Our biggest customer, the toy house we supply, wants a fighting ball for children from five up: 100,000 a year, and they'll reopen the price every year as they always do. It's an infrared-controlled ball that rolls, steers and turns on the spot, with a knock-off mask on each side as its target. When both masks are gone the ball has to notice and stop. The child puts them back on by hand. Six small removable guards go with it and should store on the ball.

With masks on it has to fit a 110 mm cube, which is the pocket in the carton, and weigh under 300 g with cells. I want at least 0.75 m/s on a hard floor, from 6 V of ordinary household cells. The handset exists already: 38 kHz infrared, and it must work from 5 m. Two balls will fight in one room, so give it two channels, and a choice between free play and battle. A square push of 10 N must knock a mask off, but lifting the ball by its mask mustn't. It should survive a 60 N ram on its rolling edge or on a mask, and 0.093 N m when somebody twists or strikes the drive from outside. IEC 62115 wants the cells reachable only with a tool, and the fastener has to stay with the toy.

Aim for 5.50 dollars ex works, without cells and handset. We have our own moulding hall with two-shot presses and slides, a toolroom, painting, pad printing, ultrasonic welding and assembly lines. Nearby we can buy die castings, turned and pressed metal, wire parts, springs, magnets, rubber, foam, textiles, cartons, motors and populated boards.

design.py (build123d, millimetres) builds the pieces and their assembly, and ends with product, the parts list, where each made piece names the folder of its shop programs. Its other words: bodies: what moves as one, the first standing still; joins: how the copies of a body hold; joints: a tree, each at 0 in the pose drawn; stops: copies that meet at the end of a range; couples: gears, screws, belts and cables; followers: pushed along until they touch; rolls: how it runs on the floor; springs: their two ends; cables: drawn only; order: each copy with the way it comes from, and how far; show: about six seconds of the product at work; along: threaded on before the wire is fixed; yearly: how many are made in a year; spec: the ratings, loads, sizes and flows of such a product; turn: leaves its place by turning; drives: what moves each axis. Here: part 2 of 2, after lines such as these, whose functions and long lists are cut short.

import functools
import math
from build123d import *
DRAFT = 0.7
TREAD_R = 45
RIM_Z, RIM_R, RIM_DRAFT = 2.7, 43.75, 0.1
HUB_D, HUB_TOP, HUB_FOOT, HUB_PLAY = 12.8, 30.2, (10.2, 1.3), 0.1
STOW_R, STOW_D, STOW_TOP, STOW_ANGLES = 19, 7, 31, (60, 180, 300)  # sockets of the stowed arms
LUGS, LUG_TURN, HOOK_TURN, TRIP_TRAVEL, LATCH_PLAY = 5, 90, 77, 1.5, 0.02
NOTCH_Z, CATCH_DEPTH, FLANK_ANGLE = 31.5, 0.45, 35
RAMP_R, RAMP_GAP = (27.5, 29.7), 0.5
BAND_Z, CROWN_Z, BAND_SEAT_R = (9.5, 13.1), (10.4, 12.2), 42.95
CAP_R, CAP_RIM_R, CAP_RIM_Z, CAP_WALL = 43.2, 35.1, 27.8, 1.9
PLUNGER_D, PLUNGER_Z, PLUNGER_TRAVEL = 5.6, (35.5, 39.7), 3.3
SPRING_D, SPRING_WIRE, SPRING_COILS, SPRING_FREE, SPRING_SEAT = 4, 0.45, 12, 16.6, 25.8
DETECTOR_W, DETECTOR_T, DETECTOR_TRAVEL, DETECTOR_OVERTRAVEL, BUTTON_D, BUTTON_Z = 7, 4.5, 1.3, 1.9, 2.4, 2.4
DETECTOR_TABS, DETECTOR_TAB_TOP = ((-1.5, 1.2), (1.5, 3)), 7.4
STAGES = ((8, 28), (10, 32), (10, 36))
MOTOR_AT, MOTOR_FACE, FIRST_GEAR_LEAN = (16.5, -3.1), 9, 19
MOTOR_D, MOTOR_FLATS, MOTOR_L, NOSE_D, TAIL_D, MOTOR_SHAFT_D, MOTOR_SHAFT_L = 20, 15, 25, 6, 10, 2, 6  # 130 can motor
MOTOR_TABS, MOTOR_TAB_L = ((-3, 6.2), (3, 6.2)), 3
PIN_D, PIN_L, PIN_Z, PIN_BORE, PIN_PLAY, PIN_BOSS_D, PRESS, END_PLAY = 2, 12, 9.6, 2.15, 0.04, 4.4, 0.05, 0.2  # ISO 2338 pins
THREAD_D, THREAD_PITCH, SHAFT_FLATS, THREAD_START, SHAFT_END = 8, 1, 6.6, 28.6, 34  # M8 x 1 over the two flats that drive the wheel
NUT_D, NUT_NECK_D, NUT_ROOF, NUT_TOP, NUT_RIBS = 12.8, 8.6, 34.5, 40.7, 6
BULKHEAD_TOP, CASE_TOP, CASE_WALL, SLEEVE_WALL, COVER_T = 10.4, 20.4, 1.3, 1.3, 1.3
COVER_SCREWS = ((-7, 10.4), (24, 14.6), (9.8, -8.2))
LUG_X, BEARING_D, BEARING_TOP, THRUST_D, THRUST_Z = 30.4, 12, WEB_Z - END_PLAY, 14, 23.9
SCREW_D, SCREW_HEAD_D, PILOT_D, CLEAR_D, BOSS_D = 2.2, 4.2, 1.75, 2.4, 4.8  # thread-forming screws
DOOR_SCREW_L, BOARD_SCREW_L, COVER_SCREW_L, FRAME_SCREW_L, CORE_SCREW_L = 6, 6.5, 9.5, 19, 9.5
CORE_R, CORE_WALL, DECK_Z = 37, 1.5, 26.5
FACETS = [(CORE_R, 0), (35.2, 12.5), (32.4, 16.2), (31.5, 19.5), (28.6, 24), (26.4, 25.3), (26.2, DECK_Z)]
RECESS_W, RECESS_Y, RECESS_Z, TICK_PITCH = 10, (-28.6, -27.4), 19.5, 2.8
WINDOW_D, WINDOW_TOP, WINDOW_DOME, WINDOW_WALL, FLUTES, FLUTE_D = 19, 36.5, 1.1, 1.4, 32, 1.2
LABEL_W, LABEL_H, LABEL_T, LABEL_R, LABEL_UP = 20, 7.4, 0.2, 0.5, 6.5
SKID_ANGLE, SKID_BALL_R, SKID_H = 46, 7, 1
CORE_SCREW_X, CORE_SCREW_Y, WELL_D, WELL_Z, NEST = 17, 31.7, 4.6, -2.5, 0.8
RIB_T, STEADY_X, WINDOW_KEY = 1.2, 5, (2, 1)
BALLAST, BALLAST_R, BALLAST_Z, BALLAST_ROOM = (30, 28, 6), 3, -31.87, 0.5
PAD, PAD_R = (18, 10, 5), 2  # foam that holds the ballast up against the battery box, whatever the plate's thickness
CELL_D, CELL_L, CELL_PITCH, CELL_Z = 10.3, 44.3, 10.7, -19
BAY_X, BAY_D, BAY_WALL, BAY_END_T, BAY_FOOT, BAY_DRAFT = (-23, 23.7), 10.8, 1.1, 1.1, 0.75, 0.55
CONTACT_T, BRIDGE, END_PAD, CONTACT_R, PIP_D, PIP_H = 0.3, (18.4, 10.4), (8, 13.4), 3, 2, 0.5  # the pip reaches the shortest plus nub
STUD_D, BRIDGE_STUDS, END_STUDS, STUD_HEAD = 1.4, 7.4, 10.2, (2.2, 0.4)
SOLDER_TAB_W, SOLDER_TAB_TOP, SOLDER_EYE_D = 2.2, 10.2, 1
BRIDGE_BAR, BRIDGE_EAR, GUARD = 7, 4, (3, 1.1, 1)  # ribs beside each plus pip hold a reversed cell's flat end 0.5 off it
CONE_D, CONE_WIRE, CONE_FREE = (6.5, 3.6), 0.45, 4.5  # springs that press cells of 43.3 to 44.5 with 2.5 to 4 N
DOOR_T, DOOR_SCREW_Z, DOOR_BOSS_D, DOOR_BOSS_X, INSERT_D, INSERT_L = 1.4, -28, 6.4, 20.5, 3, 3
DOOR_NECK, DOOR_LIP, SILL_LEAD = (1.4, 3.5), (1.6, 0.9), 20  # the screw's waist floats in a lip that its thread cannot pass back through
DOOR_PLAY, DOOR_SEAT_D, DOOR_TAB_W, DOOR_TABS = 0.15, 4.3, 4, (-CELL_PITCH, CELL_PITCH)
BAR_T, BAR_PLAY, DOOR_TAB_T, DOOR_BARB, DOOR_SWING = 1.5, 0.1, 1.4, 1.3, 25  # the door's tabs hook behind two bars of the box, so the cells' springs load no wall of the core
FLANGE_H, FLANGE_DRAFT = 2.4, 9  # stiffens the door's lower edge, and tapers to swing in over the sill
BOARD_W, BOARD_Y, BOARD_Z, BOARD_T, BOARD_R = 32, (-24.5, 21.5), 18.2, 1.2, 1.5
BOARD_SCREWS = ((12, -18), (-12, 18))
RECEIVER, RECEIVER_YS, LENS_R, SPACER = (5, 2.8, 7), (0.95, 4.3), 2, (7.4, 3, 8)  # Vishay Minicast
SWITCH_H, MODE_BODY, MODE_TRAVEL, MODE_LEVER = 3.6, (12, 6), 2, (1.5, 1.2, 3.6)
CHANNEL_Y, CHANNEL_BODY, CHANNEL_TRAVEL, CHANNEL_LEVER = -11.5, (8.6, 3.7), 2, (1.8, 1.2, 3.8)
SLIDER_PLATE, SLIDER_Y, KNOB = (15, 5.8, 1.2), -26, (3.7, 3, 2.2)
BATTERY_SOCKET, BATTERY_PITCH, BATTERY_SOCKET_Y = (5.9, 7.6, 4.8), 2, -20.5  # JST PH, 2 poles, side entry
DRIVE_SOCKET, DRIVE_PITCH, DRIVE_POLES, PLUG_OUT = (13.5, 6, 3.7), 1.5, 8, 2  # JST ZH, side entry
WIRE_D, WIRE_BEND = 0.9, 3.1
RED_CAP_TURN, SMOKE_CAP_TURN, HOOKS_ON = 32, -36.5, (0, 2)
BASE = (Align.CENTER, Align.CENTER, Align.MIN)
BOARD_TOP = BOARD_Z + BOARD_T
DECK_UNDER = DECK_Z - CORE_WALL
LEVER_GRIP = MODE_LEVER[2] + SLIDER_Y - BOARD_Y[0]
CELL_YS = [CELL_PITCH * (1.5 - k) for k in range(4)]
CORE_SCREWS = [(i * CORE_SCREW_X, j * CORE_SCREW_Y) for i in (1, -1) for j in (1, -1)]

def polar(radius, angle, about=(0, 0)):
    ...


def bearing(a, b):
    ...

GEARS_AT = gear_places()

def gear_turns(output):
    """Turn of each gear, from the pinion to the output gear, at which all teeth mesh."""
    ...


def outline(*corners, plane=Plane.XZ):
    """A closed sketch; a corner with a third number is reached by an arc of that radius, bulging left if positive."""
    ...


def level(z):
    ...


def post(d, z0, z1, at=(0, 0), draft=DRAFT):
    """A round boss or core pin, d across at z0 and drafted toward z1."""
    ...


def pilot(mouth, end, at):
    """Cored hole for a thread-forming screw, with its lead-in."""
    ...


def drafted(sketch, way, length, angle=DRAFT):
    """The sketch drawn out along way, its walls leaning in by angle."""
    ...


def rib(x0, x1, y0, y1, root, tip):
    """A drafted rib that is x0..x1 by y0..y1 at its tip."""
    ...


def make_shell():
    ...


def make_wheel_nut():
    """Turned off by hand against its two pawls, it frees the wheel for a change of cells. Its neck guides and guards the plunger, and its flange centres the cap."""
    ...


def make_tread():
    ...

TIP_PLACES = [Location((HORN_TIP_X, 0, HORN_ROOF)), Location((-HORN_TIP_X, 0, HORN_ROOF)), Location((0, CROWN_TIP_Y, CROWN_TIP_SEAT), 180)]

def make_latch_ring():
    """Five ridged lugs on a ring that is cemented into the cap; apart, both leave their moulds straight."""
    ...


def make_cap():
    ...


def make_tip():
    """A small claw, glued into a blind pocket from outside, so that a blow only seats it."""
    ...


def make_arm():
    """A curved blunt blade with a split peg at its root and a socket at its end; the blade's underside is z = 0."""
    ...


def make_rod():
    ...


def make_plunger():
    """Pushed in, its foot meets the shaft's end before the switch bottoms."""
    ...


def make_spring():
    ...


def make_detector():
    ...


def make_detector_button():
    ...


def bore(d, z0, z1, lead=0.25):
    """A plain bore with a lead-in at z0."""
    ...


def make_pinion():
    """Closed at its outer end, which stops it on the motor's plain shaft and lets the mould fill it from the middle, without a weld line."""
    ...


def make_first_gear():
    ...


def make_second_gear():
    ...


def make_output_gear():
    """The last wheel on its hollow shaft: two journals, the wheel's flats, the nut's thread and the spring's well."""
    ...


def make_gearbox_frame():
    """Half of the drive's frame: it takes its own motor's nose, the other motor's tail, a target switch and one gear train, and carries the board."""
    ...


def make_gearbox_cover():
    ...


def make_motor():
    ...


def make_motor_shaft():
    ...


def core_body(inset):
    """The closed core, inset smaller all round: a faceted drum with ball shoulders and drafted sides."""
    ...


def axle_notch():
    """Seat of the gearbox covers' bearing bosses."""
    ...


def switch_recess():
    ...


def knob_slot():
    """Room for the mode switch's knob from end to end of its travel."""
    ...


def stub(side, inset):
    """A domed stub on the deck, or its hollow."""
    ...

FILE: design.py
@functools.cache
def make_upper_housing():
    with BuildPart() as within:
        for x, y in CORE_SCREWS:
            add(post(BOSS_D, -NEST, DECK_Z, (x, y), -0.6))
            add(rib(x - RIB_T / 2, x + RIB_T / 2, *sorted((y, math.copysign(CORE_R, y))), DECK_Z, 0))
        for side in (1, -1):  # hold the drive's lugs down
            x = -side * STEADY_X
            add(rib(x - RIB_T / 2, x + RIB_T / 2, *sorted((side * (LUG_X - 0.5), side * CORE_R)), DECK_Z, 0))
            add(rib(x - RIB_T / 2, x + RIB_T / 2, *sorted((side * (LUG_X - 0.5), side * (LUG_X + 2))), 0, MOTOR_AT[1] + BOSS_D / 2 + 0.1))
        add(core_body(CORE_WALL / 2), mode=Mode.INTERSECT)
    with BuildPart() as housing:
        add(core_body(0))
        add(core_body(CORE_WALL), mode=Mode.SUBTRACT)
        split(bisect_by=Plane.XY)
        add(within.part)
        add([stub(1, 0), stub(-1, 0)])
        add([axle_notch(), switch_recess(), knob_slot(), stub(1, RIB_T), stub(-1, RIB_T)], mode=Mode.SUBTRACT)
        add(bore(WINDOW_D + 0.2, DECK_UNDER, DECK_Z), mode=Mode.SUBTRACT)
        with Locations((0, WINDOW_D / 2, DECK_UNDER)):
            Box(WINDOW_KEY[0] + 0.2, 2 * WINDOW_KEY[1] + 0.2, CORE_WALL, align=BASE, mode=Mode.SUBTRACT)
        with Locations((0, CHANNEL_Y, DECK_UNDER)):
            Box(CHANNEL_LEVER[0] + CHANNEL_TRAVEL + 0.4, CHANNEL_LEVER[1] + 0.4, CORE_WALL, align=BASE, mode=Mode.SUBTRACT)
        (y0, z0), (y1, z1) = FACETS[2:4]
        for k in (-1, 0, 1):  # ticks of the three switch positions
            extrude(outline((-y1 + 0.3, z1 + 0.1), (-y1 + 0.3 - (y0 - y1) / 2, (z0 + z1) / 2), (-y0, (z0 + z1) / 2), (-y0, z1 + 0.1), plane=Plane.YZ.offset(k * TICK_PITCH)),
                    0.2, both=True, mode=Mode.SUBTRACT)
        for at in CORE_SCREWS:
            add(pilot(-NEST, 13, at), mode=Mode.SUBTRACT)
    return housing.part


def bay_body(x0, x1, radius):
    """Four bores side by side and the slot that joins them, radius wide at x0 and opening toward x1."""
    with BuildSketch(Plane.YZ.offset(x0)) as section:
        with Locations(*((y, CELL_Z) for y in CELL_YS)):
            Circle(radius)
        with Locations((0, CELL_Z)):
            Rectangle(3 * CELL_PITCH, 2 * radius - 3.4)
    return drafted(section.sketch, (1, 0, 0), x1 - x0, -BAY_DRAFT)


MOUTH_R = BAY_D / 2 + BAY_WALL + (BAY_X[1] - BAY_X[0]) * math.tan(math.radians(BAY_DRAFT))
DOOR_TOP = CELL_Z + MOUTH_R - 0.2
BARB_X = BAY_X[1] - BAR_T - BAR_PLAY


def door_section(x, grow):
    with BuildSketch(Plane.YZ.offset(x)) as section:
        with Locations((0, CELL_Z)):
            SlotCenterToCenter(3 * CELL_PITCH, 2 * (DOOR_TOP - CELL_Z + grow))
        with Locations((0, DOOR_SCREW_Z + 1.5)):
            SlotCenterToCenter(3, DOOR_BOSS_D + 2 * grow, rotation=90)
    return section.sketch


def door_opening(length):
    """The opening for the door, its sill sloped to lead the door in."""
    section = door_section(BAY_X[1] - 0.3, DOOR_PLAY)
    with BuildPart() as opening:
        extrude(section, length, dir=(1, 0, 0))
        with BuildPart(mode=Mode.PRIVATE) as lead:
            extrude(door_section(BAY_X[1] + 0.3, DOOR_PLAY - 0.02), 1.6, dir=(1, 0, -math.tan(math.radians(SILL_LEAD))))
        add(lead.part)
    return opening.part


def screw_well(at, grow=0, top=WELL_Z):
    """A notch for a screw's head and its driver, open to the rim."""
    with BuildSketch(level(top)) as section:
        with Locations((at[0], at[1] + math.copysign(4, at[1]))):
            SlotCenterToCenter(8, WELL_D + 2 * grow, rotation=90)
    return drafted(section.sketch, (0, 0, -1), CORE_R + top, -DRAFT)


@functools.cache
def make_lower_panel():
    length, width, thick = BALLAST
    with BuildPart() as within:
        for side in (1, -1):
            # ends of the ballast's pocket, which cradle the battery box
            add(rib(*sorted((side * (length / 2 + 0.3), side * (length / 2 + 0.3 + RIB_T))), -CORE_R, CORE_R, -CORE_R, CELL_Z))
        add(bay_body(*BAY_X, BAY_D / 2 + BAY_WALL + 0.2), mode=Mode.SUBTRACT)
        add(rib(0, BAY_X[1], -DOOR_BOSS_D / 2, DOOR_BOSS_D / 2, CELL_Z, DOOR_SCREW_Z - DOOR_BOSS_D / 2), mode=Mode.SUBTRACT)
        with Locations((0, 0, CELL_Z - BAY_D / 2)):
            Box(2 * CORE_R, 3 * CELL_PITCH, BAY_D, align=BASE, mode=Mode.SUBTRACT)
        for side in (1, -1):
            add(rib(-length / 4, length / 4, *sorted((side * (width / 2 + 0.15), side * (width / 2 + 0.15 + RIB_T))), -CORE_R, BALLAST_Z + thick - 1))
            add(rib(side * length / 3 - RIB_T / 2, side * length / 3 + RIB_T / 2, -CORE_R, CORE_R, -CORE_R, BALLAST_Z - BALLAST_ROOM))
            x = -side * STEADY_X  # carries the drive's lug
            add(rib(x - RIB_T / 2, x + RIB_T / 2, *sorted((side * (LUG_X - 1.5), side * CORE_R)), -CORE_R, MOTOR_AT[1] - BOSS_D / 2 - 0.1))
        add([screw_well(at, RIB_T, 0) for at in CORE_SCREWS])
        add(core_body(CORE_WALL / 2), mode=Mode.INTERSECT)
    with BuildPart() as panel:
        add(core_body(0))
        with Locations(*((0, *polar(CORE_R + SKID_H - SKID_BALL_R, a)) for a in (-SKID_ANGLE, SKID_ANGLE - 180))):
            Sphere(SKID_BALL_R, rotation=(0, 90, 0))
        add(core_body(CORE_WALL), mode=Mode.SUBTRACT)
        split(bisect_by=Plane.XY, keep=Keep.BOTTOM)
        add(within.part)
        add(axle_notch(), mode=Mode.SUBTRACT)
        add(door_opening(3), mode=Mode.SUBTRACT)
        for at in CORE_SCREWS:
            add([screw_well(at), post(CLEAR_D, WELL_Z, 0, at, 0), post(BOSS_D + 0.15, -NEST, 0, at, -5)], mode=Mode.SUBTRACT)
    return panel.part


@functools.cache
def make_top_cover():
    """The fluted infrared window; it is cemented into the deck from below, up to its four lugs."""
    r, lean = WINDOW_D / 2, 0.15
    dome = ((r - lean) ** 2 + WINDOW_DOME**2) / (2 * WINDOW_DOME)
    with BuildPart() as cover:
        revolve(outline((0, DECK_UNDER), (0, WINDOW_TOP + WINDOW_DOME), (r - lean, WINDOW_TOP, dome), (r, DECK_UNDER)), Axis.Z)
        fillet(cover.edges().filter_by(GeomType.CIRCLE).filter_by(lambda e: abs(e.radius - r + lean) < 0.01), 1)
        with PolarLocations(r + FLUTE_D / 2 - 0.3, FLUTES, start_angle=180 / FLUTES):
            add(post(FLUTE_D, DECK_Z + 0.6, WINDOW_TOP + 1, draft=-1.2), mode=Mode.SUBTRACT)
        with Locations((0, r - 0.5, DECK_UNDER)):
            Box(WINDOW_KEY[0], WINDOW_KEY[1] + 0.5, CORE_WALL, align=(Align.CENTER, Align.MIN, Align.MIN))
        with PolarLocations(0, 4, start_angle=45):
            add(rib(r - WINDOW_WALL + 0.1, r + 1.5, -RIB_T / 2, RIB_T / 2, DECK_UNDER, DECK_UNDER - RIB_T))
        revolve(outline((0, DECK_UNDER), (0, WINDOW_TOP + WINDOW_DOME - WINDOW_WALL), (r - WINDOW_WALL - lean - 0.6, WINDOW_TOP - WINDOW_WALL + 0.3, dome),
                        (r - WINDOW_WALL - lean, WINDOW_TOP - WINDOW_WALL - 0.3), (r - WINDOW_WALL, DECK_UNDER)), Axis.Z, mode=Mode.SUBTRACT)
    return cover.part


@functools.cache
def make_slider():
    """A knob on a plate that closes the recess; Z points out of the core, from the plate's back."""
    with BuildPart() as slider:
        with BuildSketch():
            with Locations((0, KNOB[1] / 2 + 0.1 - SLIDER_PLATE[1] / 2)):
                RectangleRounded(*SLIDER_PLATE[:2], 0.5)
        extrude(amount=SLIDER_PLATE[2], taper=1)
        with BuildSketch(level(SLIDER_PLATE[2])):
            RectangleRounded(*KNOB[:2], 0.4)
        extrude(amount=KNOB[2], taper=1)
        Box(MODE_LEVER[0] - PRESS, MODE_LEVER[1] - PRESS, LEVER_GRIP, align=BASE, mode=Mode.SUBTRACT)
    return slider.part


@functools.cache
def make_label():
    with BuildPart() as label:
        with BuildSketch():
            RectangleRounded(LABEL_W, LABEL_H, LABEL_R)
        extrude(amount=LABEL_T)
    return label.part


@functools.cache
def make_ballast():
    with BuildPart() as ballast:
        with BuildSketch():
            RectangleRounded(*BALLAST[:2], BALLAST_R)
        extrude(amount=BALLAST[2])
    return ballast.part


@functools.cache
def make_ballast_pad():
    with BuildPart() as pad:
        with BuildSketch():
            RectangleRounded(*PAD[:2], PAD_R)
        extrude(amount=PAD[2])
    return pad.part


# ---------------------------------------------------------------- battery bay

# Contacts lie flat about the origin, and face the cells toward +Z.


def contact(plate, stud_span, pips):
    """A plate with two holes for its studs and a pip for each cell."""
    pip = lambda z: Solid.make_cone(PIP_D / 2 + PIP_H, PIP_D / 2, PIP_H, level(z))
    with BuildPart() as body:
        extrude(plate, CONTACT_T)
        with GridLocations(0, stud_span, 1, 2):
            Hole(STUD_D / 2 + 0.05)
        with GridLocations(CELL_PITCH, 0, pips, 1):
            add(pip(CONTACT_T))
            add(pip(0), mode=Mode.SUBTRACT)
    return body.part


@functools.cache
def make_bridge_contact():
    with BuildSketch() as plate:
        RectangleRounded(BRIDGE[0], BRIDGE_BAR, CONTACT_R)
        RectangleRounded(BRIDGE_EAR, BRIDGE[1], 1)
    return contact(plate.sketch, BRIDGE_STUDS, 2)


@functools.cache
def make_end_contact():
    with BuildSketch() as plate:
        RectangleRounded(*END_PAD, CONTACT_R - 0.5)
        RectangleRounded(SOLDER_TAB_W, SOLDER_TAB_TOP, 1, align=(Align.CENTER, Align.MIN))
        with Locations((0, SOLDER_TAB_TOP - SOLDER_TAB_W / 2)):
            Circle(SOLDER_EYE_D / 2, mode=Mode.SUBTRACT)
    return contact(plate.sketch, END_STUDS, 1)


CONE_FITTED = BAY_X[1] - CONTACT_T - BAY_X[0] - PIP_H - CELL_L


@functools.cache
def make_cell_spring():
    base, top = (d / 2 for d in CONE_D)
    with BuildPart() as spring:
        revolve(outline((base - CONE_WIRE, 0), (base, 0), (base, CONE_WIRE), (top, CONE_FITTED), (top - CONE_WIRE, CONE_FITTED), (top - CONE_WIRE, CONE_FITTED - CONE_WIRE)), Axis.Z)
    return spring.part


def contact_place(x, y, facing):
    """A contact whose face is at x, toward the cells along facing."""
    return Plane((x - facing * CONTACT_T, y, CELL_Z), x_dir=(0, facing, 0), z_dir=(facing, 0, 0)).location


BOX_BRIDGE = contact_place(BAY_X[0], 0, 1)
BOX_ENDS = [contact_place(BAY_X[0], CELL_YS[k], 1) for k in (0, 3)]  # minus, plus
DOOR_BRIDGES = [contact_place(BAY_X[1] - CONTACT_T, y, -1) for y in (CELL_PITCH, -CELL_PITCH)]
SPRING_SEATS = [contact_place(x, y, facing) * Pos(0, 0, CONTACT_T) for y, (x, facing) in zip(CELL_YS, [(BAY_X[0], 1), (BAY_X[1] - CONTACT_T, -1)] * 2)]


def studs(place, span, way, staked):
    """The two studs through a contact, which grow along way in its frame: as moulded, or with their heads staked."""
    root = CONTACT_T * (way < 0)
    over = CONTACT_T + (0 if staked else STUD_HEAD[1] * (STUD_HEAD[0] / STUD_D) ** 2)
    with BuildPart() as pair:
        with GridLocations(0, span, 1, 2):
            add(post(STUD_D, root, root + way * over, draft=0))
            if staked:
                add(post(STUD_HEAD[0], root + way * over, root + way * (over + STUD_HEAD[1]), draft=0))
    return pair.part.moved(place)


def along_x(d, x0, x1, y, z, draft=DRAFT):
    return post(d, x0, x1, (y, z), draft).moved(Plane.YZ.location)


def end_windows():
    """Openings in the box's closed end for the springs and the cells' plus nubs."""
    return [along_x(CONE_D[0] + 0.5, BAY_X[0], BAY_X[0] + BAY_END_T, y, CELL_Z, 0) for y in CELL_YS]


def boss_web(x0, x1, grow=0):
    """Ties the door screw's boss into the valley between the middle cells."""
    half = DOOR_BOSS_D / 2 - 1 + grow
    return rib(-half, half, DOOR_SCREW_Z, CELL_Z, x0, x1).moved(Plane.YZ.location)


def mouth_notches():
    """Room in the mouth for the door's flange, and for its two tabs under their bars."""
    mouth, top = BAY_X[1] + 1, DOOR_TOP + 2 * DOOR_PLAY
    notch = lambda half, z0, z1, floor: drafted(outline((-half, z0), (half, z0), (half, z1), (-half, z1), plane=Plane.YZ.offset(mouth)), (-1, 0, 0), mouth - floor, 3)
    return [notch(CELL_YS[0] + 0.7, CELL_Z - MOUTH_R - 1, CELL_Z, DOOR_BOSS_X),
            *(notch(DOOR_TAB_W / 2 + 0.7, CELL_Z, top, BARB_X - DOOR_BARB - 0.5).moved(Pos(0, y)) for y in DOOR_TABS)]


def battery_box(staked):
    x0, x1 = BAY_X
    with BuildPart() as box:
        add(bay_body(x0, x1, BAY_D / 2 + BAY_WALL))
        with BuildSketch(Plane.YZ.offset(x1)):  # bars for the door's tabs, behind the housing's wall
            with Locations(*((y, CELL_Z + MOUTH_R) for y in DOOR_TABS)):
                RectangleRounded(CELL_PITCH + 4, 2.6, 0.5)
        extrude(amount=-BAR_T)
        add(along_x(DOOR_BOSS_D - 0.4, DOOR_BOSS_X, DOOR_BOSS_X - INSERT_L - 1.6, 0, DOOR_SCREW_Z))
        add(boss_web(DOOR_BOSS_X, DOOR_BOSS_X - INSERT_L - 1.6))
        add(bay_body(x0 + BAY_END_T, x1, BAY_D / 2), mode=Mode.SUBTRACT)
        add(end_windows(), mode=Mode.SUBTRACT)
        add(along_x(INSERT_D, DOOR_BOSS_X, DOOR_BOSS_X - INSERT_L - 0.6, 0, DOOR_SCREW_Z, 0), mode=Mode.SUBTRACT)
        add(mouth_notches(), mode=Mode.SUBTRACT)
        for y in (CELL_PITCH, -CELL_PITCH):  # feet against the housing's closed side
            add(along_x(2, x0, x0 - BAY_FOOT, y, CELL_Z, 3))
        add([studs(BOX_BRIDGE, BRIDGE_STUDS, -1, staked), *(studs(place, END_STUDS, -1, staked) for place in BOX_ENDS)])
    return box.part


def battery_door(staked):
    x, top, under, back, heel = BAY_X[1], DOOR_TOP, DOOR_TOP - DOOR_TAB_T, BARB_X - DOOR_BARB, DOOR_TAB_T / 2
    with BuildPart() as door:
        extrude(door_section(x, 0), DOOR_T)
        with BuildSketch(Plane.YZ.offset(x), mode=Mode.PRIVATE) as flange:
            with Locations((0, 2 * CELL_Z - top + DOOR_T / 2)):
                Rectangle(3 * CELL_PITCH, DOOR_T)
        add(drafted(flange.sketch, (-1, 0, 0), FLANGE_H, FLANGE_DRAFT))
        add(along_x(DOOR_BOSS_D - 0.2, x, DOOR_BOSS_X, 0, DOOR_SCREW_Z, 12))
        for y in CELL_YS[::2]:
            for side in (1, -1):
                inner = CELL_Z + side * (BRIDGE_BAR / 2 + 0.15)
                add(rib(y - GUARD[0] / 2, y + GUARD[0] / 2, *sorted((inner, inner + side * GUARD[1])), x, x - CONTACT_T - GUARD[2]).moved(Plane.YZ.location))
        for y in DOOR_TABS:
            extrude(outline((x, under), (back + heel, under), (back, under + heel), (back, top + DOOR_BARB), (BARB_X, top + DOOR_BARB), (BARB_X, top), (x, top),
                            plane=Plane.XZ.offset(y)), DOOR_TAB_W / 2, both=True)
        add(along_x(DOOR_SEAT_D, x + DOOR_T, x - 0.1, 0, DOOR_SCREW_Z, 0), mode=Mode.SUBTRACT)
        add([along_x(DOOR_LIP[0], x, DOOR_BOSS_X, 0, DOOR_SCREW_Z, 0), along_x(2.4, x - 0.1 - DOOR_LIP[1], DOOR_BOSS_X, 0, DOOR_SCREW_Z, 0)], mode=Mode.SUBTRACT)
        for place in DOOR_BRIDGES:
            add(studs(place, BRIDGE_STUDS, 1, staked))
    return door.part


@functools.cache
def make_battery_box():
    return battery_box(True)


@functools.cache
def make_battery_door():
    return battery_door(True)


@functools.cache
def make_cell():
    r, shoulder = CELL_D / 2, CELL_L - 1.2
    with BuildPart() as cell:
        revolve(outline((0, 0), (r - 0.4, 0), (r, 0.5), (r, shoulder - 0.5), (r - 0.4, shoulder), (1.85, shoulder), (1.85, CELL_L), (0, CELL_L)), Axis.Z)
    return cell.part


# ---------------------------------------------------------------- board and its fittings


@functools.cache
def make_board():
    with BuildPart() as board:
        with BuildSketch():
            with Locations((0, sum(BOARD_Y) / 2)):
                RectangleRounded(BOARD_W, BOARD_Y[1] - BOARD_Y[0], BOARD_R)
            with Locations(*BOARD_SCREWS):
                Circle(CLEAR_D / 2, mode=Mode.SUBTRACT)
        extrude(amount=BOARD_T)
    return board.part


@functools.cache
def make_mode_switch():
    with BuildPart() as body:
        Box(*MODE_BODY, SWITCH_H, align=BASE)
        with Locations((0, -MODE_BODY[1] / 2, SWITCH_H / 2)):
            Box(MODE_LEVER[0] + 2 * MODE_TRAVEL, 6, MODE_LEVER[1] + 0.1, mode=Mode.SUBTRACT)
    return body.part


@functools.cache
def make_mode_lever():
    with BuildPart() as lever:
        with Locations((0, -MODE_BODY[1] / 2 + 3, SWITCH_H / 2)):
            Box(MODE_LEVER[0], MODE_LEVER[2] + 3, MODE_LEVER[1], align=(Align.CENTER, Align.MAX, Align.CENTER))
    return lever.part


@functools.cache
def make_channel_switch():
    with BuildPart() as body:
        Box(*CHANNEL_BODY, SWITCH_H, align=BASE)
        with Locations((0, 0, 1)):
            Box(CHANNEL_LEVER[0] + CHANNEL_TRAVEL, CHANNEL_LEVER[1] + 0.1, SWITCH_H, align=BASE, mode=Mode.SUBTRACT)
    return body.part


@functools.cache
def make_channel_lever():
    with BuildPart() as lever:
        with Locations((-CHANNEL_TRAVEL / 2, 0, 1)):
            Box(*CHANNEL_LEVER[:2], SWITCH_H - 1 + CHANNEL_LEVER[2], align=BASE)
    return lever.part


def plug_section(size, grow):
    """A plug's nose with its key, at the socket's mouth."""
    width, _, height = size
    with BuildSketch(Plane.XZ) as section:
        with Locations((0, height / 2)):
            Rectangle(width - 1.2 + grow, height - 1.4 + grow)
            Rectangle(1.4 + grow, height / 2 - 0.3 + grow, align=(Align.CENTER, Align.MIN))
    return section.sketch


@functools.cache
def make_socket(size):
    """A side-entry socket that stands on z = 0, its mouth at y = 0 toward +Y."""
    with BuildPart() as socket:
        Box(*size, align=(Align.CENTER, Align.MAX, Align.MIN))
        extrude(plug_section(size, 0.1), size[1] - 2, dir=(0, -1, 0), mode=Mode.SUBTRACT)
    return socket.part


@functools.cache
def make_plug(size):
    with BuildPart() as plug:
        extrude(plug_section(size, 0), size[1] - 2, dir=(0, -1, 0))
        with Locations((0, 0, size[2] / 2)):
            Box(size[0] - 0.1, PLUG_OUT, size[2] - 0.3, align=(Align.CENTER, Align.MIN, Align.CENTER))
    return plug.part


@functools.cache
def make_receiver():
    """An infrared receiver on its lead spacer; the lens looks toward -Y."""
    with BuildPart() as receiver:
        Box(*SPACER, align=BASE)
        with Locations((0, 0, SPACER[2])):
            Box(*RECEIVER, align=BASE)
        with Locations((0, -RECEIVER[1] / 2, SPACER[2] + RECEIVER[2] - LENS_R - 0.3)):
            Sphere(LENS_R)
    return receiver.part


# ---------------------------------------------------------------- standard parts


@functools.cache
def make_screw(length, d=SCREW_D, head=SCREW_HEAD_D, height=1.8, point=1.75):
    with BuildPart() as screw:
        revolve(outline((0, -length), (d / 2 - point / 2, -length), (d / 2, point - length), (d / 2, 0), (head / 2, 0), (head / 2, height - 0.8), (head / 3, height, -1.2), (0, height)), Axis.Z)
        with Locations((0, 0, height)):
            Box(2.2, 0.5, 2, mode=Mode.SUBTRACT)
            Box(0.5, 2.2, 2, mode=Mode.SUBTRACT)
    return screw.part


@functools.cache
def make_door_screw():
    """A captive pan head screw: its shank is waisted under the head."""
    (neck, length), plain = DOOR_NECK, make_screw(DOOR_SCREW_L, 2, 4, 1.6, 0.4)
    with BuildPart() as screw:
        add(plain)
        revolve(outline((neck / 2, 0), (1, 0), (1, -length), (neck / 2, -length)), Axis.Z, mode=Mode.SUBTRACT)
    return screw.part


@functools.cache
def make_insert():
    with BuildPart() as insert:
        Cylinder(INSERT_D / 2, INSERT_L, align=(Align.CENTER, Align.CENTER, Align.MAX))
        Hole(1)
    return insert.part


@functools.cache
def make_pin():
    with BuildPart() as pin:
        Cylinder(PIN_D / 2, PIN_L, align=BASE)
        chamfer(pin.edges().filter_by(GeomType.CIRCLE), 0.2)
    return pin.part


# ---------------------------------------------------------------- the ball

CORE = Pos(0, 0, TREAD_R)
SIDES = [CORE * Plane((0, 0, 0), x_dir=(0, way, 0), z_dir=(way, 0, 0)).location for way in (-1, 1)]  # red, smoke
CAP_TURNS = (RED_CAP_TURN, SMOKE_CAP_TURN)
WHEEL_TURNS = [cap + LUG_TURN - HOOK_TURN + 360 * k / LUGS for cap, k in zip(CAP_TURNS, HOOKS_ON)]
WHEELS = [side * Rot(0, 0, turn) for side, turn in zip(SIDES, WHEEL_TURNS)]
CAPS = [side * Rot(0, 0, turn) for side, turn in zip(SIDES, CAP_TURNS)]
ON_BOARD = CORE * Pos(0, 0, BOARD_TOP)
MODE_AT = ON_BOARD * Pos(0, BOARD_Y[0] + MODE_BODY[1] / 2, 0)
BATTERY_AT, DRIVE_AT = ON_BOARD * Pos(-BOARD_W / 2, BATTERY_SOCKET_Y) * Rot(0, 0, 90), ON_BOARD * Pos(0, BOARD_Y[1])
LABEL_LEAN = bearing(FACETS[0], FACETS[1])
LABEL_AT = polar(LABEL_UP, LABEL_LEAN, FACETS[0])
CELL_ENDS = [(BAY_X[0] + CONE_FITTED, 90), (BAY_X[0] + PIP_H + CELL_L, -90)] * 2


def gear_place(side, k):
    return SIDES[side] * Pos(*GEARS_AT[k]) * Rot(0, 0, gear_turns(WHEEL_TURNS[side])[k])


def spot(place, x=0, y=0, z=0):
    return list((place * Pos(x, y, z)).position)


if __name__ == "__main__":
    assembly = Compound(children=[
        CORE * make_lower_panel(),  # Lower panel-1
        CORE * make_upper_housing(),  # Upper housing-1
        *[CORE * Pos(x, y, WELL_Z) * Rot(180, 0, 0) * make_screw(CORE_SCREW_L) for x, y in CORE_SCREWS],  # Core screw
        CORE * make_top_cover(),  # Top cover-1
        CORE * Pos(0, -LABEL_AT[0], LABEL_AT[1]) * Rot(180 - LABEL_LEAN, 0, 0) * make_label(),  # Label-1
        CORE * Pos(0, 0, BALLAST_Z) * make_ballast(),  # Ballast-1
        CORE * Pos(0, 0, CORE_WALL - CORE_R) * make_ballast_pad(),  # Ballast pad-1
        CORE * make_battery_box(),  # Battery box-1
        CORE * make_battery_door(),  # Battery door-1
        *[CORE * place * make_bridge_contact() for place in (BOX_BRIDGE, *DOOR_BRIDGES)],  # Bridge contact
        *[CORE * place * make_end_contact() for place in BOX_ENDS],  # End contact
        *[CORE * place * make_cell_spring() for place in SPRING_SEATS],  # Cell spring
        *[CORE * Pos(x, y, CELL_Z) * Rot(0, turn, 0) * make_cell() for y, (x, turn) in zip(CELL_YS, CELL_ENDS)],  # Cell
        CORE * Pos(DOOR_BOSS_X, 0, DOOR_SCREW_Z) * Rot(0, 90, 0) * make_insert(),  # Insert-1
        CORE * Pos(BAY_X[1] - 0.1, 0, DOOR_SCREW_Z) * Rot(0, 90, 0) * make_door_screw(),  # Door screw-1
        CORE * Pos(0, 0, BOARD_Z) * make_board(),  # Board-1
        *[ON_BOARD * Pos(x, y) * make_screw(BOARD_SCREW_L) for x, y in BOARD_SCREWS],  # Board screw
        MODE_AT * make_mode_switch(),  # Mode switch-1
        MODE_AT * make_mode_lever(),  # Mode lever-1
        ON_BOARD * Pos(0, SLIDER_Y, SWITCH_H / 2) * Rot(90, 0, 0) * make_slider(),  # Slider-1
        ON_BOARD * Pos(0, CHANNEL_Y, 0) * make_channel_switch(),  # Channel switch-1
        ON_BOARD * Pos(0, CHANNEL_Y, 0) * make_channel_lever(),  # Channel lever-1
        *[ON_BOARD * Pos(0, y) * Rot(0, 0, turn) * make_receiver() for y, turn in zip(RECEIVER_YS, (0, 180))],  # Receiver
        BATTERY_AT * make_socket(BATTERY_SOCKET),  # Battery socket-1
        BATTERY_AT * make_plug(BATTERY_SOCKET),  # Battery plug-1
        DRIVE_AT * make_socket(DRIVE_SOCKET),  # Drive socket-1
        DRIVE_AT * make_plug(DRIVE_SOCKET),  # Drive plug-1
        *[side * make_gearbox_frame() for side in SIDES],  # Gearbox frame
        *[side * Pos(-LUG_X, MOTOR_AT[1], BULKHEAD_TOP) * make_screw(FRAME_SCREW_L) for side in SIDES],  # Frame screw
        *[side * make_gearbox_cover() for side in SIDES],  # Gearbox cover
        *[side * Pos(x, y, CASE_TOP + COVER_T) * make_screw(COVER_SCREW_L) for side in SIDES for x, y in COVER_SCREWS],  # Cover screw
        *[side * Pos(*MOTOR_AT, MOTOR_FACE) * make_motor() for side in SIDES],  # Motor
        *[side * Pos(*MOTOR_AT, MOTOR_FACE) * make_motor_shaft() for side in SIDES],  # Motor shaft
        *[side * Pos(*at, PIN_Z) * make_pin() for side in SIDES for at in GEARS_AT[1:3]],  # Gear pin

        *[gear_place(side, 0) * make_pinion() for side in (0, 1)],  # Pinion
        *[gear_place(side, 1) * make_first_gear() for side in (0, 1)],  # First gear
        *[gear_place(side, 2) * make_second_gear() for side in (0, 1)],  # Second gear
        *[wheel * make_output_gear() for wheel in WHEELS],  # Output gear
        *[side * make_detector() for side in SIDES],  # Target switch
        *[side * make_detector_button() for side in SIDES],  # Switch button
        *[wheel * make_rod() for wheel in WHEELS],  # Sensing rod
        *[wheel * Pos(0, 0, SPRING_SEAT) * make_spring() for wheel in WHEELS],  # Ejector spring
        *[wheel * make_plunger() for wheel in WHEELS],  # Plunger
        *[wheel * make_wheel_nut() for wheel in WHEELS],  # Wheel nut
        WHEELS[0] * make_shell(),  # Red shell-1
        WHEELS[1] * make_shell(),  # Smoke shell-1
        WHEELS[0] * make_tread(),  # Black tread-1
        WHEELS[1] * make_tread(),  # Red tread-1
        *[wheel * Rot(0, 0, turn) * Pos(STOW_R, 0, STOW_TOP) * make_arm() for wheel in WHEELS for turn in STOW_ANGLES],  # Arm
        CAPS[0] * make_cap(),  # Red cap-1
        CAPS[1] * make_cap(),  # Black cap-1
        *[cap * make_latch_ring() for cap in CAPS],  # Latch ring
        *[cap * place * make_tip() for cap in CAPS for place in TIP_PLACES],  # Tip
    ])


def copies(name, first, count):
    return [f"{name}-{first + k}" for k in range(count)]


def made(folder, material, finish, **more):
    return {"folder": folder, "material": material, "finish": finish, **more}


def bought(name, material, finish, grams, **more):
    return {"bought": name, "material": material, "finish": finish, "grams": grams, **more}


def sprung(plate):
    """Steps that solder a contact's spring to it and lay both on their studs."""
    toward = RIGHT if plate in ("End contact-1", "Bridge contact-1") else LEFT
    return [{"group": f"{plate} sprung", "steps": [{"put": [plate]}, {"put": [SPRUNG[plate]], "from": toward, "travel": 4}]}, {"put": [f"@{plate} sprung"], "from": LEFT, "travel": 6}]


# Each side: its name, its number, the way outward along x, and its shell, tread and cap
HALVES = [("red", 1, -1, "Red shell-1", "Black tread-1", "Red cap-1"), ("smoke", 2, 1, "Smoke shell-1", "Red tread-1", "Black cap-1")]
RATIO = math.prod(large / small for small, large in STAGES)
MOTOR_RPM, FREE_AMPS, STALL_AMPS, TORQUE_PER_AMP, GEAR_EFFICIENCY = 8400, 0.05, 0.5, 0.0061, 0.7
# The core's weight is all that the wheels push against: 0.021 N m. So the bridges chop each motor's current, at TRIP_VOLTS over SENSE_OHMS
# for a spin on the spot, where the two torques cancel, and at half of that for a run, where they add. The speed is ramped over RAMP_SECONDS.
TRIP_VOLTS, SENSE_OHMS, RAMP_SECONDS = 0.15, 0.82, 1.5
SPIN_AMPS = TRIP_VOLTS / SENSE_OHMS
RUN_AMPS = SPIN_AMPS / 2
CAP_TRAVEL, CAP_TWIST, TRIP_TWIST, CHARGE = 12, 10, 2.2, 160
KNOCK, WRENCH = 60, 0.093  # N of a ram, and N m on a wheel that is struck or turned by hand
UP, DOWN, RIGHT, LEFT, FRONT, REAR = (0, 0, 1), (0, 0, -1), (1, 0, 0), (-1, 0, 0), (0, -1, 0), (0, 1, 0)
SPRUNG = dict(zip(("End contact-1", "Bridge contact-2", "Bridge contact-1", "Bridge contact-3"), copies("Cell spring", 1, 4)))
bodies, joins, joints, stops, couples, followers, springs, drives, cables = {"core": ["Lower panel-1"]}, [], [], [], [], [], [], [], []
half_steps, gear_steps, wheel_steps, target_steps = [], [], [], []


def wheel_torque(amps):
    return round(TORQUE_PER_AMP * (amps - FREE_AMPS) * RATIO * GEAR_EFFICIENCY, 4)


def targets_to(names, slide, turn, seconds):
    return {"move": {f"{name} target.{axis}": value for name in names for axis, value in (("slide", slide), ("turn", turn))}, "seconds": seconds}


for name, n, way, shell, tread, cap in HALVES:
    side, out, back, target = SIDES[n - 1], [way, 0, 0], [-way, 0, 0], f"{name} target"
    ring = f"Latch ring-{n}"
    arms, tips, pins = copies("Arm", 3 * n - 2, 3), copies("Tip", 3 * n - 2, 3), copies("Gear pin", 2 * n - 1, 2)
    train = [(f"{name} rotor", f"Pinion-{n}"), (f"{name} first gear", f"First gear-{n}"), (f"{name} second gear", f"Second gear-{n}"), (f"{name} wheel", f"Output gear-{n}")]
    bodies |= {body: [gear] for body, gear in train}
    bodies[f"{name} rotor"] += [f"Motor shaft-{n}"]
    bodies[f"{name} wheel"] += [shell, tread, f"Wheel nut-{n}", f"Ejector spring-{n}", *arms]
    bodies |= {target: [cap, ring, *tips], f"{name} plunger": [f"Plunger-{n}", f"Sensing rod-{n}"], f"{name} button": [f"Switch button-{n}"]}
    joins += [[f"Pinion-{n}", f"Motor shaft-{n}", "press"],
              [f"Plunger-{n}", f"Sensing rod-{n}", "press"],
              [tread, shell, "overmould"],
              *([arm, shell, "snap"] for arm in arms),  # stowed; for a fight the same pegs snap into the horns and into each other
              *([part, cap, "glue"] for part in (ring, *tips))]
    joints += [{"name": train[k][0], "type": "hinge", "on": "core", "moves": train[k][0], "at": spot(side, *GEARS_AT[k], CASE_TOP), "axis": [1, 0, 0]} for k in (3, 2, 1, 0)]
    joints += [
        {"name": target, "type": "turn-slide", "on": f"{name} wheel", "moves": target, "at": spot(side, z=NOTCH_Z), "axis": out,
         "range": {"slide": [-TRIP_TRAVEL, CAP_TRAVEL], "turn": [0, CAP_TWIST]}, "comes_out": True, "holds_by": [ring, shell],  # a straight push of about 7 N trips it
         "after": {f"{target}.slide": -RAMP_GAP, f"{target}.turn": CAP_TWIST}},
        {"name": f"{name} plunger", "type": "slide", "on": f"{name} wheel", "moves": f"{name} plunger", "at": spot(side, z=SHAFT_END), "axis": out,
         "range": [SHAFT_END - PLUNGER_Z[0], PLUNGER_TRAVEL]},
        {"name": f"{name} button", "type": "slide", "on": "core", "moves": f"{name} button", "at": spot(side, z=DETECTOR_T), "axis": out, "range": [-DETECTOR_OVERTRAVEL, DETECTOR_TRAVEL]}]
    couples += [{"follows": train[k][0], "drive": train[k + 1][0], "ratio": -STAGES[k][1] / STAGES[k][0], "between": [train[k][1], train[k + 1][1]]} for k in (2, 1, 0)]
    followers += [{"joint": f"{name} plunger", "between": [f"Plunger-{n}", cap], "toward": 1}, {"joint": f"{name} button", "between": [f"Switch button-{n}", f"Sensing rod-{n}"], "toward": 1}]
    stops += [{"joint": f"{target}.slide", "at": -TRIP_TRAVEL, "between": [cap, shell]},
              {"joint": f"{name} plunger", "at": SHAFT_END - PLUNGER_Z[0], "between": [f"Plunger-{n}", f"Output gear-{n}"]},
              {"joint": f"{name} plunger", "at": PLUNGER_TRAVEL, "between": [f"Sensing rod-{n}", f"Output gear-{n}"]}]
    springs += [{"copy": f"Ejector spring-{n}", "from": [f"{name} wheel", spot(side, z=SPRING_SEAT)], "to": [f"{name} plunger", spot(side, z=PLUNGER_Z[0])]}]
    drives += [{"joint": f"{name} wheel", "by": [f"Motor-{n}", f"Motor shaft-{n}"], "rated": wheel_torque(RUN_AMPS), "peak": wheel_torque(SPIN_AMPS),
                "speed": round(6 * MOTOR_RPM * (STALL_AMPS - RUN_AMPS) / (STALL_AMPS - FREE_AMPS) / RATIO), "brake": False}]
    half_steps += [{"group": f"{name} half", "steps": [
        {"put": [f"Gearbox frame-{n}"]},
        {"group": f"{name} motor", "steps": [{"put": [f"Motor-{n}", f"Motor shaft-{n}"]}, {"put": [f"Pinion-{n}"], "from": out, "travel": 8}]},
        {"put": [f"@{name} motor"], "from": back, "travel": 30}, {"put": [f"Target switch-{n}", f"Switch button-{n}"], "from": back, "travel": 24}]}]
    # The plunger is pressed on with the rod's head on an anvil, so the switch never takes that force.
    gear_steps += [{"put": pins, "from": out, "travel": 14}, {"put": [f"First gear-{n}"], "from": out, "travel": 14}, {"put": [f"Second gear-{n}"], "from": out, "travel": 14},
                   {"group": f"{name} shaft", "steps": [{"put": [f"Output gear-{n}"]}, {"put": [f"Sensing rod-{n}"], "from": back, "travel": 36},
                                                        {"put": [f"Ejector spring-{n}"], "from": out, "travel": 16}, {"put": [f"Plunger-{n}"], "from": out, "travel": 8}]},
                   {"put": [f"@{name} shaft"], "from": out, "travel": 20}, {"put": [f"Gearbox cover-{n}"], "from": out, "travel": 28},
                   {"put": copies("Cover screw", 3 * n - 2, 3), "from": out, "travel": 12}]
    wheel_steps += [{"group": f"{name} wheel", "steps": [{"put": [shell]}, {"put": [tread], "in_place": "poured"}]},  # injected onto the shell in a second mould
                    {"put": [f"@{name} wheel"], "from": out, "travel": 45}, {"put": [f"Wheel nut-{n}"], "from": out, "travel": 12}]
    target_steps += [{"put": arms, "from": out, "travel": 16},
                     {"group": target, "steps": [{"put": [cap]}, {"put": [ring], "from": back, "travel": 8}, {"put": tips, "from": out, "travel": 8}]},
                     {"put": [f"@{target}"], "turn": {"at": spot(side), "axis": out, "angle": CAP_TWIST}, "path": [[way * 18, 0, 0]]}]

bodies |= {"slider": ["Slider-1", "Mode lever-1"], "channel lever": ["Channel lever-1"]}
joints += [{"name": "mode", "type": "slide", "on": "core", "moves": "slider", "at": spot(MODE_AT, z=SWITCH_H / 2), "axis": [1, 0, 0], "range": [-MODE_TRAVEL, MODE_TRAVEL],
            "holds_by": ["Mode switch-1", "Mode lever-1"]},
           {"name": "channel", "type": "slide", "on": "core", "moves": "channel lever", "at": spot(ON_BOARD, 0, CHANNEL_Y, SWITCH_H / 2), "axis": [1, 0, 0],
            "range": [0, CHANNEL_TRAVEL], "holds_by": ["Channel switch-1", "Channel lever-1"]}]
ON_THE_BOARD = ["Battery socket-1", "Drive socket-1", *copies("Receiver", 1, 2)]
joins += [["Slider-1", "Mode lever-1", "press"],  # a light push fit; the housing's wall in front of its plate is what keeps it on
          ["Label-1", "Upper housing-1", "glue"], ["Top cover-1", "Upper housing-1", "glue"],
          ["Ballast pad-1", "Lower panel-1", "glue"],  # by its adhesive back
          ["Insert-1", "Battery box-1", "press"],  # its knurl is melted in
          *(["Battery box-1", plate, "stake"] for plate in ("Bridge contact-1", *copies("End contact", 1, 2))),
          *(["Battery door-1", plate, "stake"] for plate in copies("Bridge contact", 2, 2)),
          *([spring, plate, "solder"] for plate, spring in SPRUNG.items()),
          *([part, "Board-1", "solder"] for part in ("Mode switch-1", "Channel switch-1", *ON_THE_BOARD)),  # by their pins
          *([f"{kind} plug-1", f"{kind} socket-1", "press"] for kind in ("Battery", "Drive"))]  # held by the contacts and the housing's friction bumps

# Supply: four AAA cells give 6 V, 0.2 A on a run and 0.39 A at most, through the two-pole battery plug, a 0.5 A resettable fuse and the mode switch,
#   whose middle position cuts everything; a MOSFET blocks a reversed pack. A regulator makes 3.3 V, 25 mA, for controller, receivers and lamps.
# Red and smoke motor: one bridge each of the DRV8847, by two poles each of the eight-pole drive plug. The current limit holds a stalled motor to 0.4 W;
#   shorting a bridge, in a ramp, is the only brake.
# Red and smoke target switch: an input each of the controller, by two poles each of the same plug. Receivers and lamps stand on the board.
DRIVE_EXIT, BATTERY_EXIT = (BOARD_Y[1] + PLUG_OUT, BOARD_TOP + DRIVE_SOCKET[2] / 2), (-BOARD_W / 2 - PLUG_OUT, BOARD_TOP + BATTERY_SOCKET[2] / 2)
LANES = [DRIVE_PITCH * (k - (DRIVE_POLES - 1) / 2) for k in range(DRIVE_POLES)]
TARGET_RUN_Z, RED_RUN_Z, SMOKE_RUN_Z, FAN_Y, ROUND_POSTS, SIDE_RUN = 7.2, 8.2, (12.6, 14), (4, 10), (-22, 13), (-22.4, 13)


def lead(colour, *corners):
    """A wire round its corners."""
    way = [Vector(point) for point in corners]
    headings = [(b - a).normalized() for a, b in zip(way, way[1:])]
    through = [(way[0], headings[0])]
    for corner, before, after in zip(way[1:], headings, headings[1:]):
        reach = WIRE_BEND * math.tan(math.radians(before.get_angle(after) / 2))
        through += [(corner - before * reach, before), (corner + after * reach, after)]
    through += [(way[-1], headings[-1])]
    return {"d": WIRE_D, "finish": f"{colour} plastic", "through": [["core", spot(CORE, *point), list(heading)] for point, heading in through]}


def to_drive_plug(colour, pole, *corners):
    """A wire that runs back along its pole's lane, over the motors, and turns up round the board's edge into the plug."""
    (y, z), x = DRIVE_EXIT, LANES[pole]
    return lead(colour, *corners, (x, y + WIRE_BEND + 0.1, corners[-1][2]), (x, y + WIRE_BEND + 0.1, z), (x, y, z))


for pole, (x, y) in enumerate(sorted((way * along, way * across) for way in (-1, 1) for across, along in DETECTOR_TABS)):
    cables += [to_drive_plug("white" if x < 0 else "grey", pole, (x, y, TARGET_RUN_Z), (x, FAN_Y[0], TARGET_RUN_Z), (LANES[pole], FAN_Y[1], TARGET_RUN_Z))]
TAB_X, TAB_TOP = MOTOR_L - MOTOR_FACE + MOTOR_TAB_L - 0.6, MOTOR_AT[1] + MOTOR_TABS[0][1] + 0.2
NEAR_TAB, FAR_TAB = (MOTOR_AT[0] + across for across, _ in MOTOR_TABS)
cables += [
    to_drive_plug("blue", 4, (-TAB_X, FAR_TAB, TAB_TOP), (-TAB_X, FAR_TAB, SMOKE_RUN_Z[1]), (-TAB_X, ROUND_POSTS[1], SMOKE_RUN_Z[1]), (LANES[4], ROUND_POSTS[1], SMOKE_RUN_Z[1])),
    to_drive_plug("yellow", 5, (-TAB_X, NEAR_TAB, TAB_TOP), (-TAB_X, NEAR_TAB, SMOKE_RUN_Z[0]), (LANES[5], NEAR_TAB, SMOKE_RUN_Z[0])),
    to_drive_plug("green", 6, (TAB_X, -FAR_TAB, TAB_TOP), (TAB_X, -FAR_TAB, RED_RUN_Z), (BOARD_SCREWS[0][0], ROUND_POSTS[0], RED_RUN_Z), (LANES[6], ROUND_POSTS[0], RED_RUN_Z)),
    to_drive_plug("orange", 7, (TAB_X, -NEAR_TAB, TAB_TOP), (TAB_X, -NEAR_TAB, RED_RUN_Z), (LANES[7], -NEAR_TAB, RED_RUN_Z))]
LEAD_X, EYE_Z = BAY_X[0] - CONTACT_T / 2, CELL_Z + SOLDER_TAB_TOP - SOLDER_TAB_W / 2
for colour, y, pole in (("red", CELL_YS[3], 1), ("black", CELL_YS[0], -1)):
    (x, z), lane = BATTERY_EXIT, BATTERY_SOCKET_Y + pole * BATTERY_PITCH / 2
    across = [(SIDE_RUN[0], y, z)] if pole < 0 else []
    cables += [lead(colour, (LEAD_X, y, EYE_Z), (LEAD_X, y, SIDE_RUN[1]), *across, (SIDE_RUN[0], lane, z), (x, lane, z))]

MOTOR = f"brushed can motor, size 130, plain 2 mm shaft, 6 V, {MOTOR_RPM} rpm free at {FREE_AMPS} A, {STALL_AMPS} A stalled"
DETECTOR = "detector switch 7 x 7 x 4.5, normally open, 12 V 50 mA, 3.2 mm travel, makes at 0.4 mm, 0.3 N"
MODE_SWITCH = "right-angle slide switch 2P3T with detents, 12 V 2 A"
CHANNEL_SWITCH = "slide switch SPDT with detents, 12 V 0.3 A"


def thread(male, d, pitch, z0, z1):
    return [{"male": male, "d": d, "pitch": pitch, "from": [0, 0, z0], "to": [0, 0, z1]}]


product = {
    "name": "Infrared battle ball",
    "yearly": 100000,
    "pieces": {
        "Red shell": made("shell", "PC", "#c03000 clear plastic"),
        "Smoke shell": made("shell", "PC", "#24211e clear plastic"),
        "Black tread": made("tread", "TPE", "#1c1c1e plastic"),
        "Red tread": made("tread", "TPE", "#e6402f plastic"),
        "Red cap": made("cap", "ABS", "#cc1c2c paint"),
        "Black cap": made("cap", "ABS", "#161618 paint"),
        "Latch ring": made("latch_ring", "ABS", "#202020 plastic"),
        "Tip": made("tip", "PC", "#e8700f translucent plastic"),
        "Arm": made("arm", "PP", "#26262a plastic"),
        "Upper housing": made("upper_housing", "ABS", "#151516 plastic"),
        "Lower panel": made("lower_panel", "ABS", "#333436 plastic"),
        "Top cover": made("top_cover", "PC", "#4a0a12 translucent plastic"),
        "Slider": made("slider", "ABS", "#202020 plastic"),
        "Label": made("label", "PET", "#e4dfd4 plastic"),
        "Ballast": made("ballast", "mild steel S235", "zinc steel"),
        "Ballast pad": made("ballast_pad", "foam", "black foam"),
        "Battery box": made("battery_box", "ABS", "#202022 plastic", set=True),
        "Battery door": made("battery_door", "ABS", "#202022 plastic", set=True),
        "Bridge contact": made("bridge_contact", "phosphor bronze", "nickel"),
        "End contact": made("end_contact", "phosphor bronze", "nickel"),
        "Board": made("board", "FR4", "green"),
        "Gearbox frame": made("gearbox_frame", "acetal (POM)", "#2c2c2e plastic"),
        "Gearbox cover": made("gearbox_cover", "acetal (POM)", "#2c2c2e plastic"),
        "Pinion": made("pinion", "acetal (POM)", "white plastic"),
        "First gear": made("first_gear", "PA6", "#efe6c8 plastic"),
        "Second gear": made("second_gear", "acetal (POM)", "white plastic"),
        "Output gear": made("output_gear", "PA6", "#3a3a3c plastic", threads=thread(True, THREAD_D, THREAD_PITCH, THREAD_START, SHAFT_END)),
        "Wheel nut": made("wheel_nut", "PA6", "#3a3a3c plastic", threads=thread(False, THREAD_D, THREAD_PITCH, HUB_TOP, NUT_ROOF)),
        "Sensing rod": made("sensing_rod", "cold-heading steel C10C", "nickel"),
        "Plunger": made("plunger", "acetal (POM)", "white plastic"),
        "Ejector spring": made("ejector_spring", "stainless steel 304", "stainless steel"),
        "Motor": bought(MOTOR, "steel", "zinc steel", 14.1),
        "Motor shaft": bought(MOTOR, "steel", "steel", 0.9),
        "Target switch": bought(DETECTOR, "PA6", "black plastic", 0.25),
        "Switch button": bought(DETECTOR, "acetal (POM)", "white plastic", 0.05),
        "Mode switch": bought(MODE_SWITCH, "steel", "nickel", 0.7),
        "Mode lever": bought(MODE_SWITCH, "acetal (POM)", "black plastic", 0.1),
        "Channel switch": bought(CHANNEL_SWITCH, "steel", "nickel", 0.3),
        "Channel lever": bought(CHANNEL_SWITCH, "acetal (POM)", "black plastic", 0.05),
        "Receiver": bought("infrared receiver TSOP38238, 38 kHz, 3.3 V, on an 8 mm nylon lead spacer", "PA6", "black plastic", 0.45),
        "Battery socket": bought("JST S2B-PH-K socket, side entry, 2 poles, 2 A", "PA6", "white plastic", 0.15),
        "Battery plug": bought("JST PHR-2 plug, keyed, 2 A", "PA6", "white plastic", 0.15),
        "Drive socket": bought("JST S8B-ZR-SM4A socket, side entry, 8 poles, 1 A", "PA6", "white plastic", 0.3),
        "Drive plug": bought("JST ZHR-8 plug, keyed, 1 A", "PA6", "white plastic", 0.2),
        "Cell spring": bought(f"conical battery spring for AAA cells, music wire {CONE_WIRE}, {CONE_FREE} mm free, 1.3 N/mm", "spring steel", "nickel", 0.07, flexible=True),
        "Cell": {"bought": "CELL AAA", "grams": 11.5},
        "Gear pin": {"bought": f"ISO2338 {PIN_D}x{PIN_L}"},
        "Insert": {"bought": f"INSERT M2x{INSERT_L}"},
        "Door screw": bought(f"captive pan head screw M2x{DOOR_SCREW_L}, waisted shank", "steel", "zinc steel", 0.2, threads=thread(True, 2, 0.4, -DOOR_NECK[1], -DOOR_SCREW_L)),
        "Core screw": {"bought": f"TAPPING {SCREW_D}x{CORE_SCREW_L}"},
        "Frame screw": {"bought": f"TAPPING {SCREW_D}x{FRAME_SCREW_L}"},
        "Cover screw": {"bought": f"TAPPING {SCREW_D}x{COVER_SCREW_L}"},
        "Board screw": {"bought": f"TAPPING {SCREW_D}x{BOARD_SCREW_L}"},
    },
    "bodies": bodies,
    "joins": joins,
    "joints": joints,
    "stops": stops,
    "couples": couples,
    "followers": followers,
    "springs": springs,
    "drives": drives,
    "rolls": {"along": FRONT, "wheels": [["red wheel", "Black tread-1"], ["smoke wheel", "Red tread-1"]]},
    "cables": cables,
    "order": [
        {"put": ["Lower panel-1"]},
        {"put": ["Ballast pad-1"], "from": UP, "travel": 38},
        {"put": ["Ballast-1"], "from": UP, "travel": 35},
        {"group": "battery box", "steps": [{"put": ["Battery box-1"]}, {"put": ["Insert-1"], "from": RIGHT, "travel": 8},
                                           *sprung("End contact-1"), *sprung("Bridge contact-1"), {"put": ["End contact-2"], "from": LEFT, "travel": 6}]},
        {"put": ["@battery box"], "from": UP, "travel": 35},
        {"group": "drive", "steps": [
            *half_steps, {"put": ["@red half"]}, {"put": ["@smoke half"], "from": RIGHT, "travel": 40},
            {"put": ["Frame screw-1"], "from": LEFT, "travel": 28}, {"put": ["Frame screw-2"], "from": RIGHT, "travel": 28}, *gear_steps]},
        {"put": ["@drive"], "from": UP, "travel": 16},
        # The board goes onto the drive and is plugged in the open; the lid carries no wire.
        {"group": "board", "steps": [
            {"put": ["Board-1"]}, {"put": ["Mode switch-1", "Mode lever-1"], "from": UP, "travel": 6}, {"put": ["Channel switch-1", "Channel lever-1"], "from": UP, "travel": 6},
            {"put": ON_THE_BOARD, "from": UP, "travel": 16}, {"put": ["Slider-1"], "from": FRONT, "travel": 6}]},
        {"put": ["@board"], "from": UP, "travel": 10},
        {"put": copies("Board screw", 1, 2), "from": UP, "travel": 10},
        {"put": ["Battery plug-1"], "from": LEFT, "travel": 8}, {"put": ["Drive plug-1"], "from": REAR, "travel": 6},
        {"group": "lid", "steps": [{"put": ["Upper housing-1"]}, {"put": ["Top cover-1"], "from": DOWN, "travel": 40}]},
        {"put": ["@lid"], "from": UP, "travel": 38},
        {"put": copies("Core screw", 1, 4), "from": DOWN, "travel": 45},
        {"put": ["Label-1"], "from": FRONT, "travel": 5},
        # Cells and door go in with the smoke wheel off, as they do at every change.
        *({"put": [cell], "from": RIGHT, "travel": 50} for cell in copies("Cell", 1, 4)),
        {"group": "door", "steps": [{"put": ["Battery door-1"]}, *sprung("Bridge contact-2"), *sprung("Bridge contact-3")]},
        {"put": ["@door"], "turn": {"at": spot(CORE, BAY_X[1] + DOOR_T, 0, DOOR_TOP), "axis": [0, -1, 0], "angle": DOOR_SWING}, "path": [[20, 0, 0]]},
        {"put": ["Door screw-1"], "from": RIGHT, "travel": 20},  # its thread is driven once through the door's lip, and then stays behind it
        *wheel_steps,
        *target_steps,
    ],
    "show": [
        {"move": {"mode": -MODE_TRAVEL}, "seconds": 0.4},
        {"light": True, "seconds": 0.3},
        {"move": {"roll": CHARGE}, "seconds": RAMP_SECONDS},
        {"move": {"roll": 0}, "seconds": RAMP_SECONDS},
        *(targets_to([name], *stage, 0.25) for name in ("red", "smoke") for stage in ((-TRIP_TRAVEL, TRIP_TWIST), (TRIP_TRAVEL, CAP_TWIST), (CAP_TRAVEL, CAP_TWIST))),
        *(targets_to(["red", "smoke"], *stage, 0.3) for stage in ((-RAMP_GAP, CAP_TWIST), (-RAMP_GAP, 0), (0, 0))),
    ],
    # Mass: an estimate for the ball with its cells and arms, not weighed
    "spec": {"grams": 254, "volts": 6,
             "loads": [{"joint": "red wheel", "newton_metres": WRENCH},
                       {"on": "Red shell-1", "newtons": KNOCK, "way": (0, 1, 0), "at": spot(CORE, -BAND_Z[0], -RIM_R)},
                       {"on": "Red cap-1", "newtons": KNOCK, "way": RIGHT, "at": spot(CORE, -RIM_Z - CAP_R)}]},
}
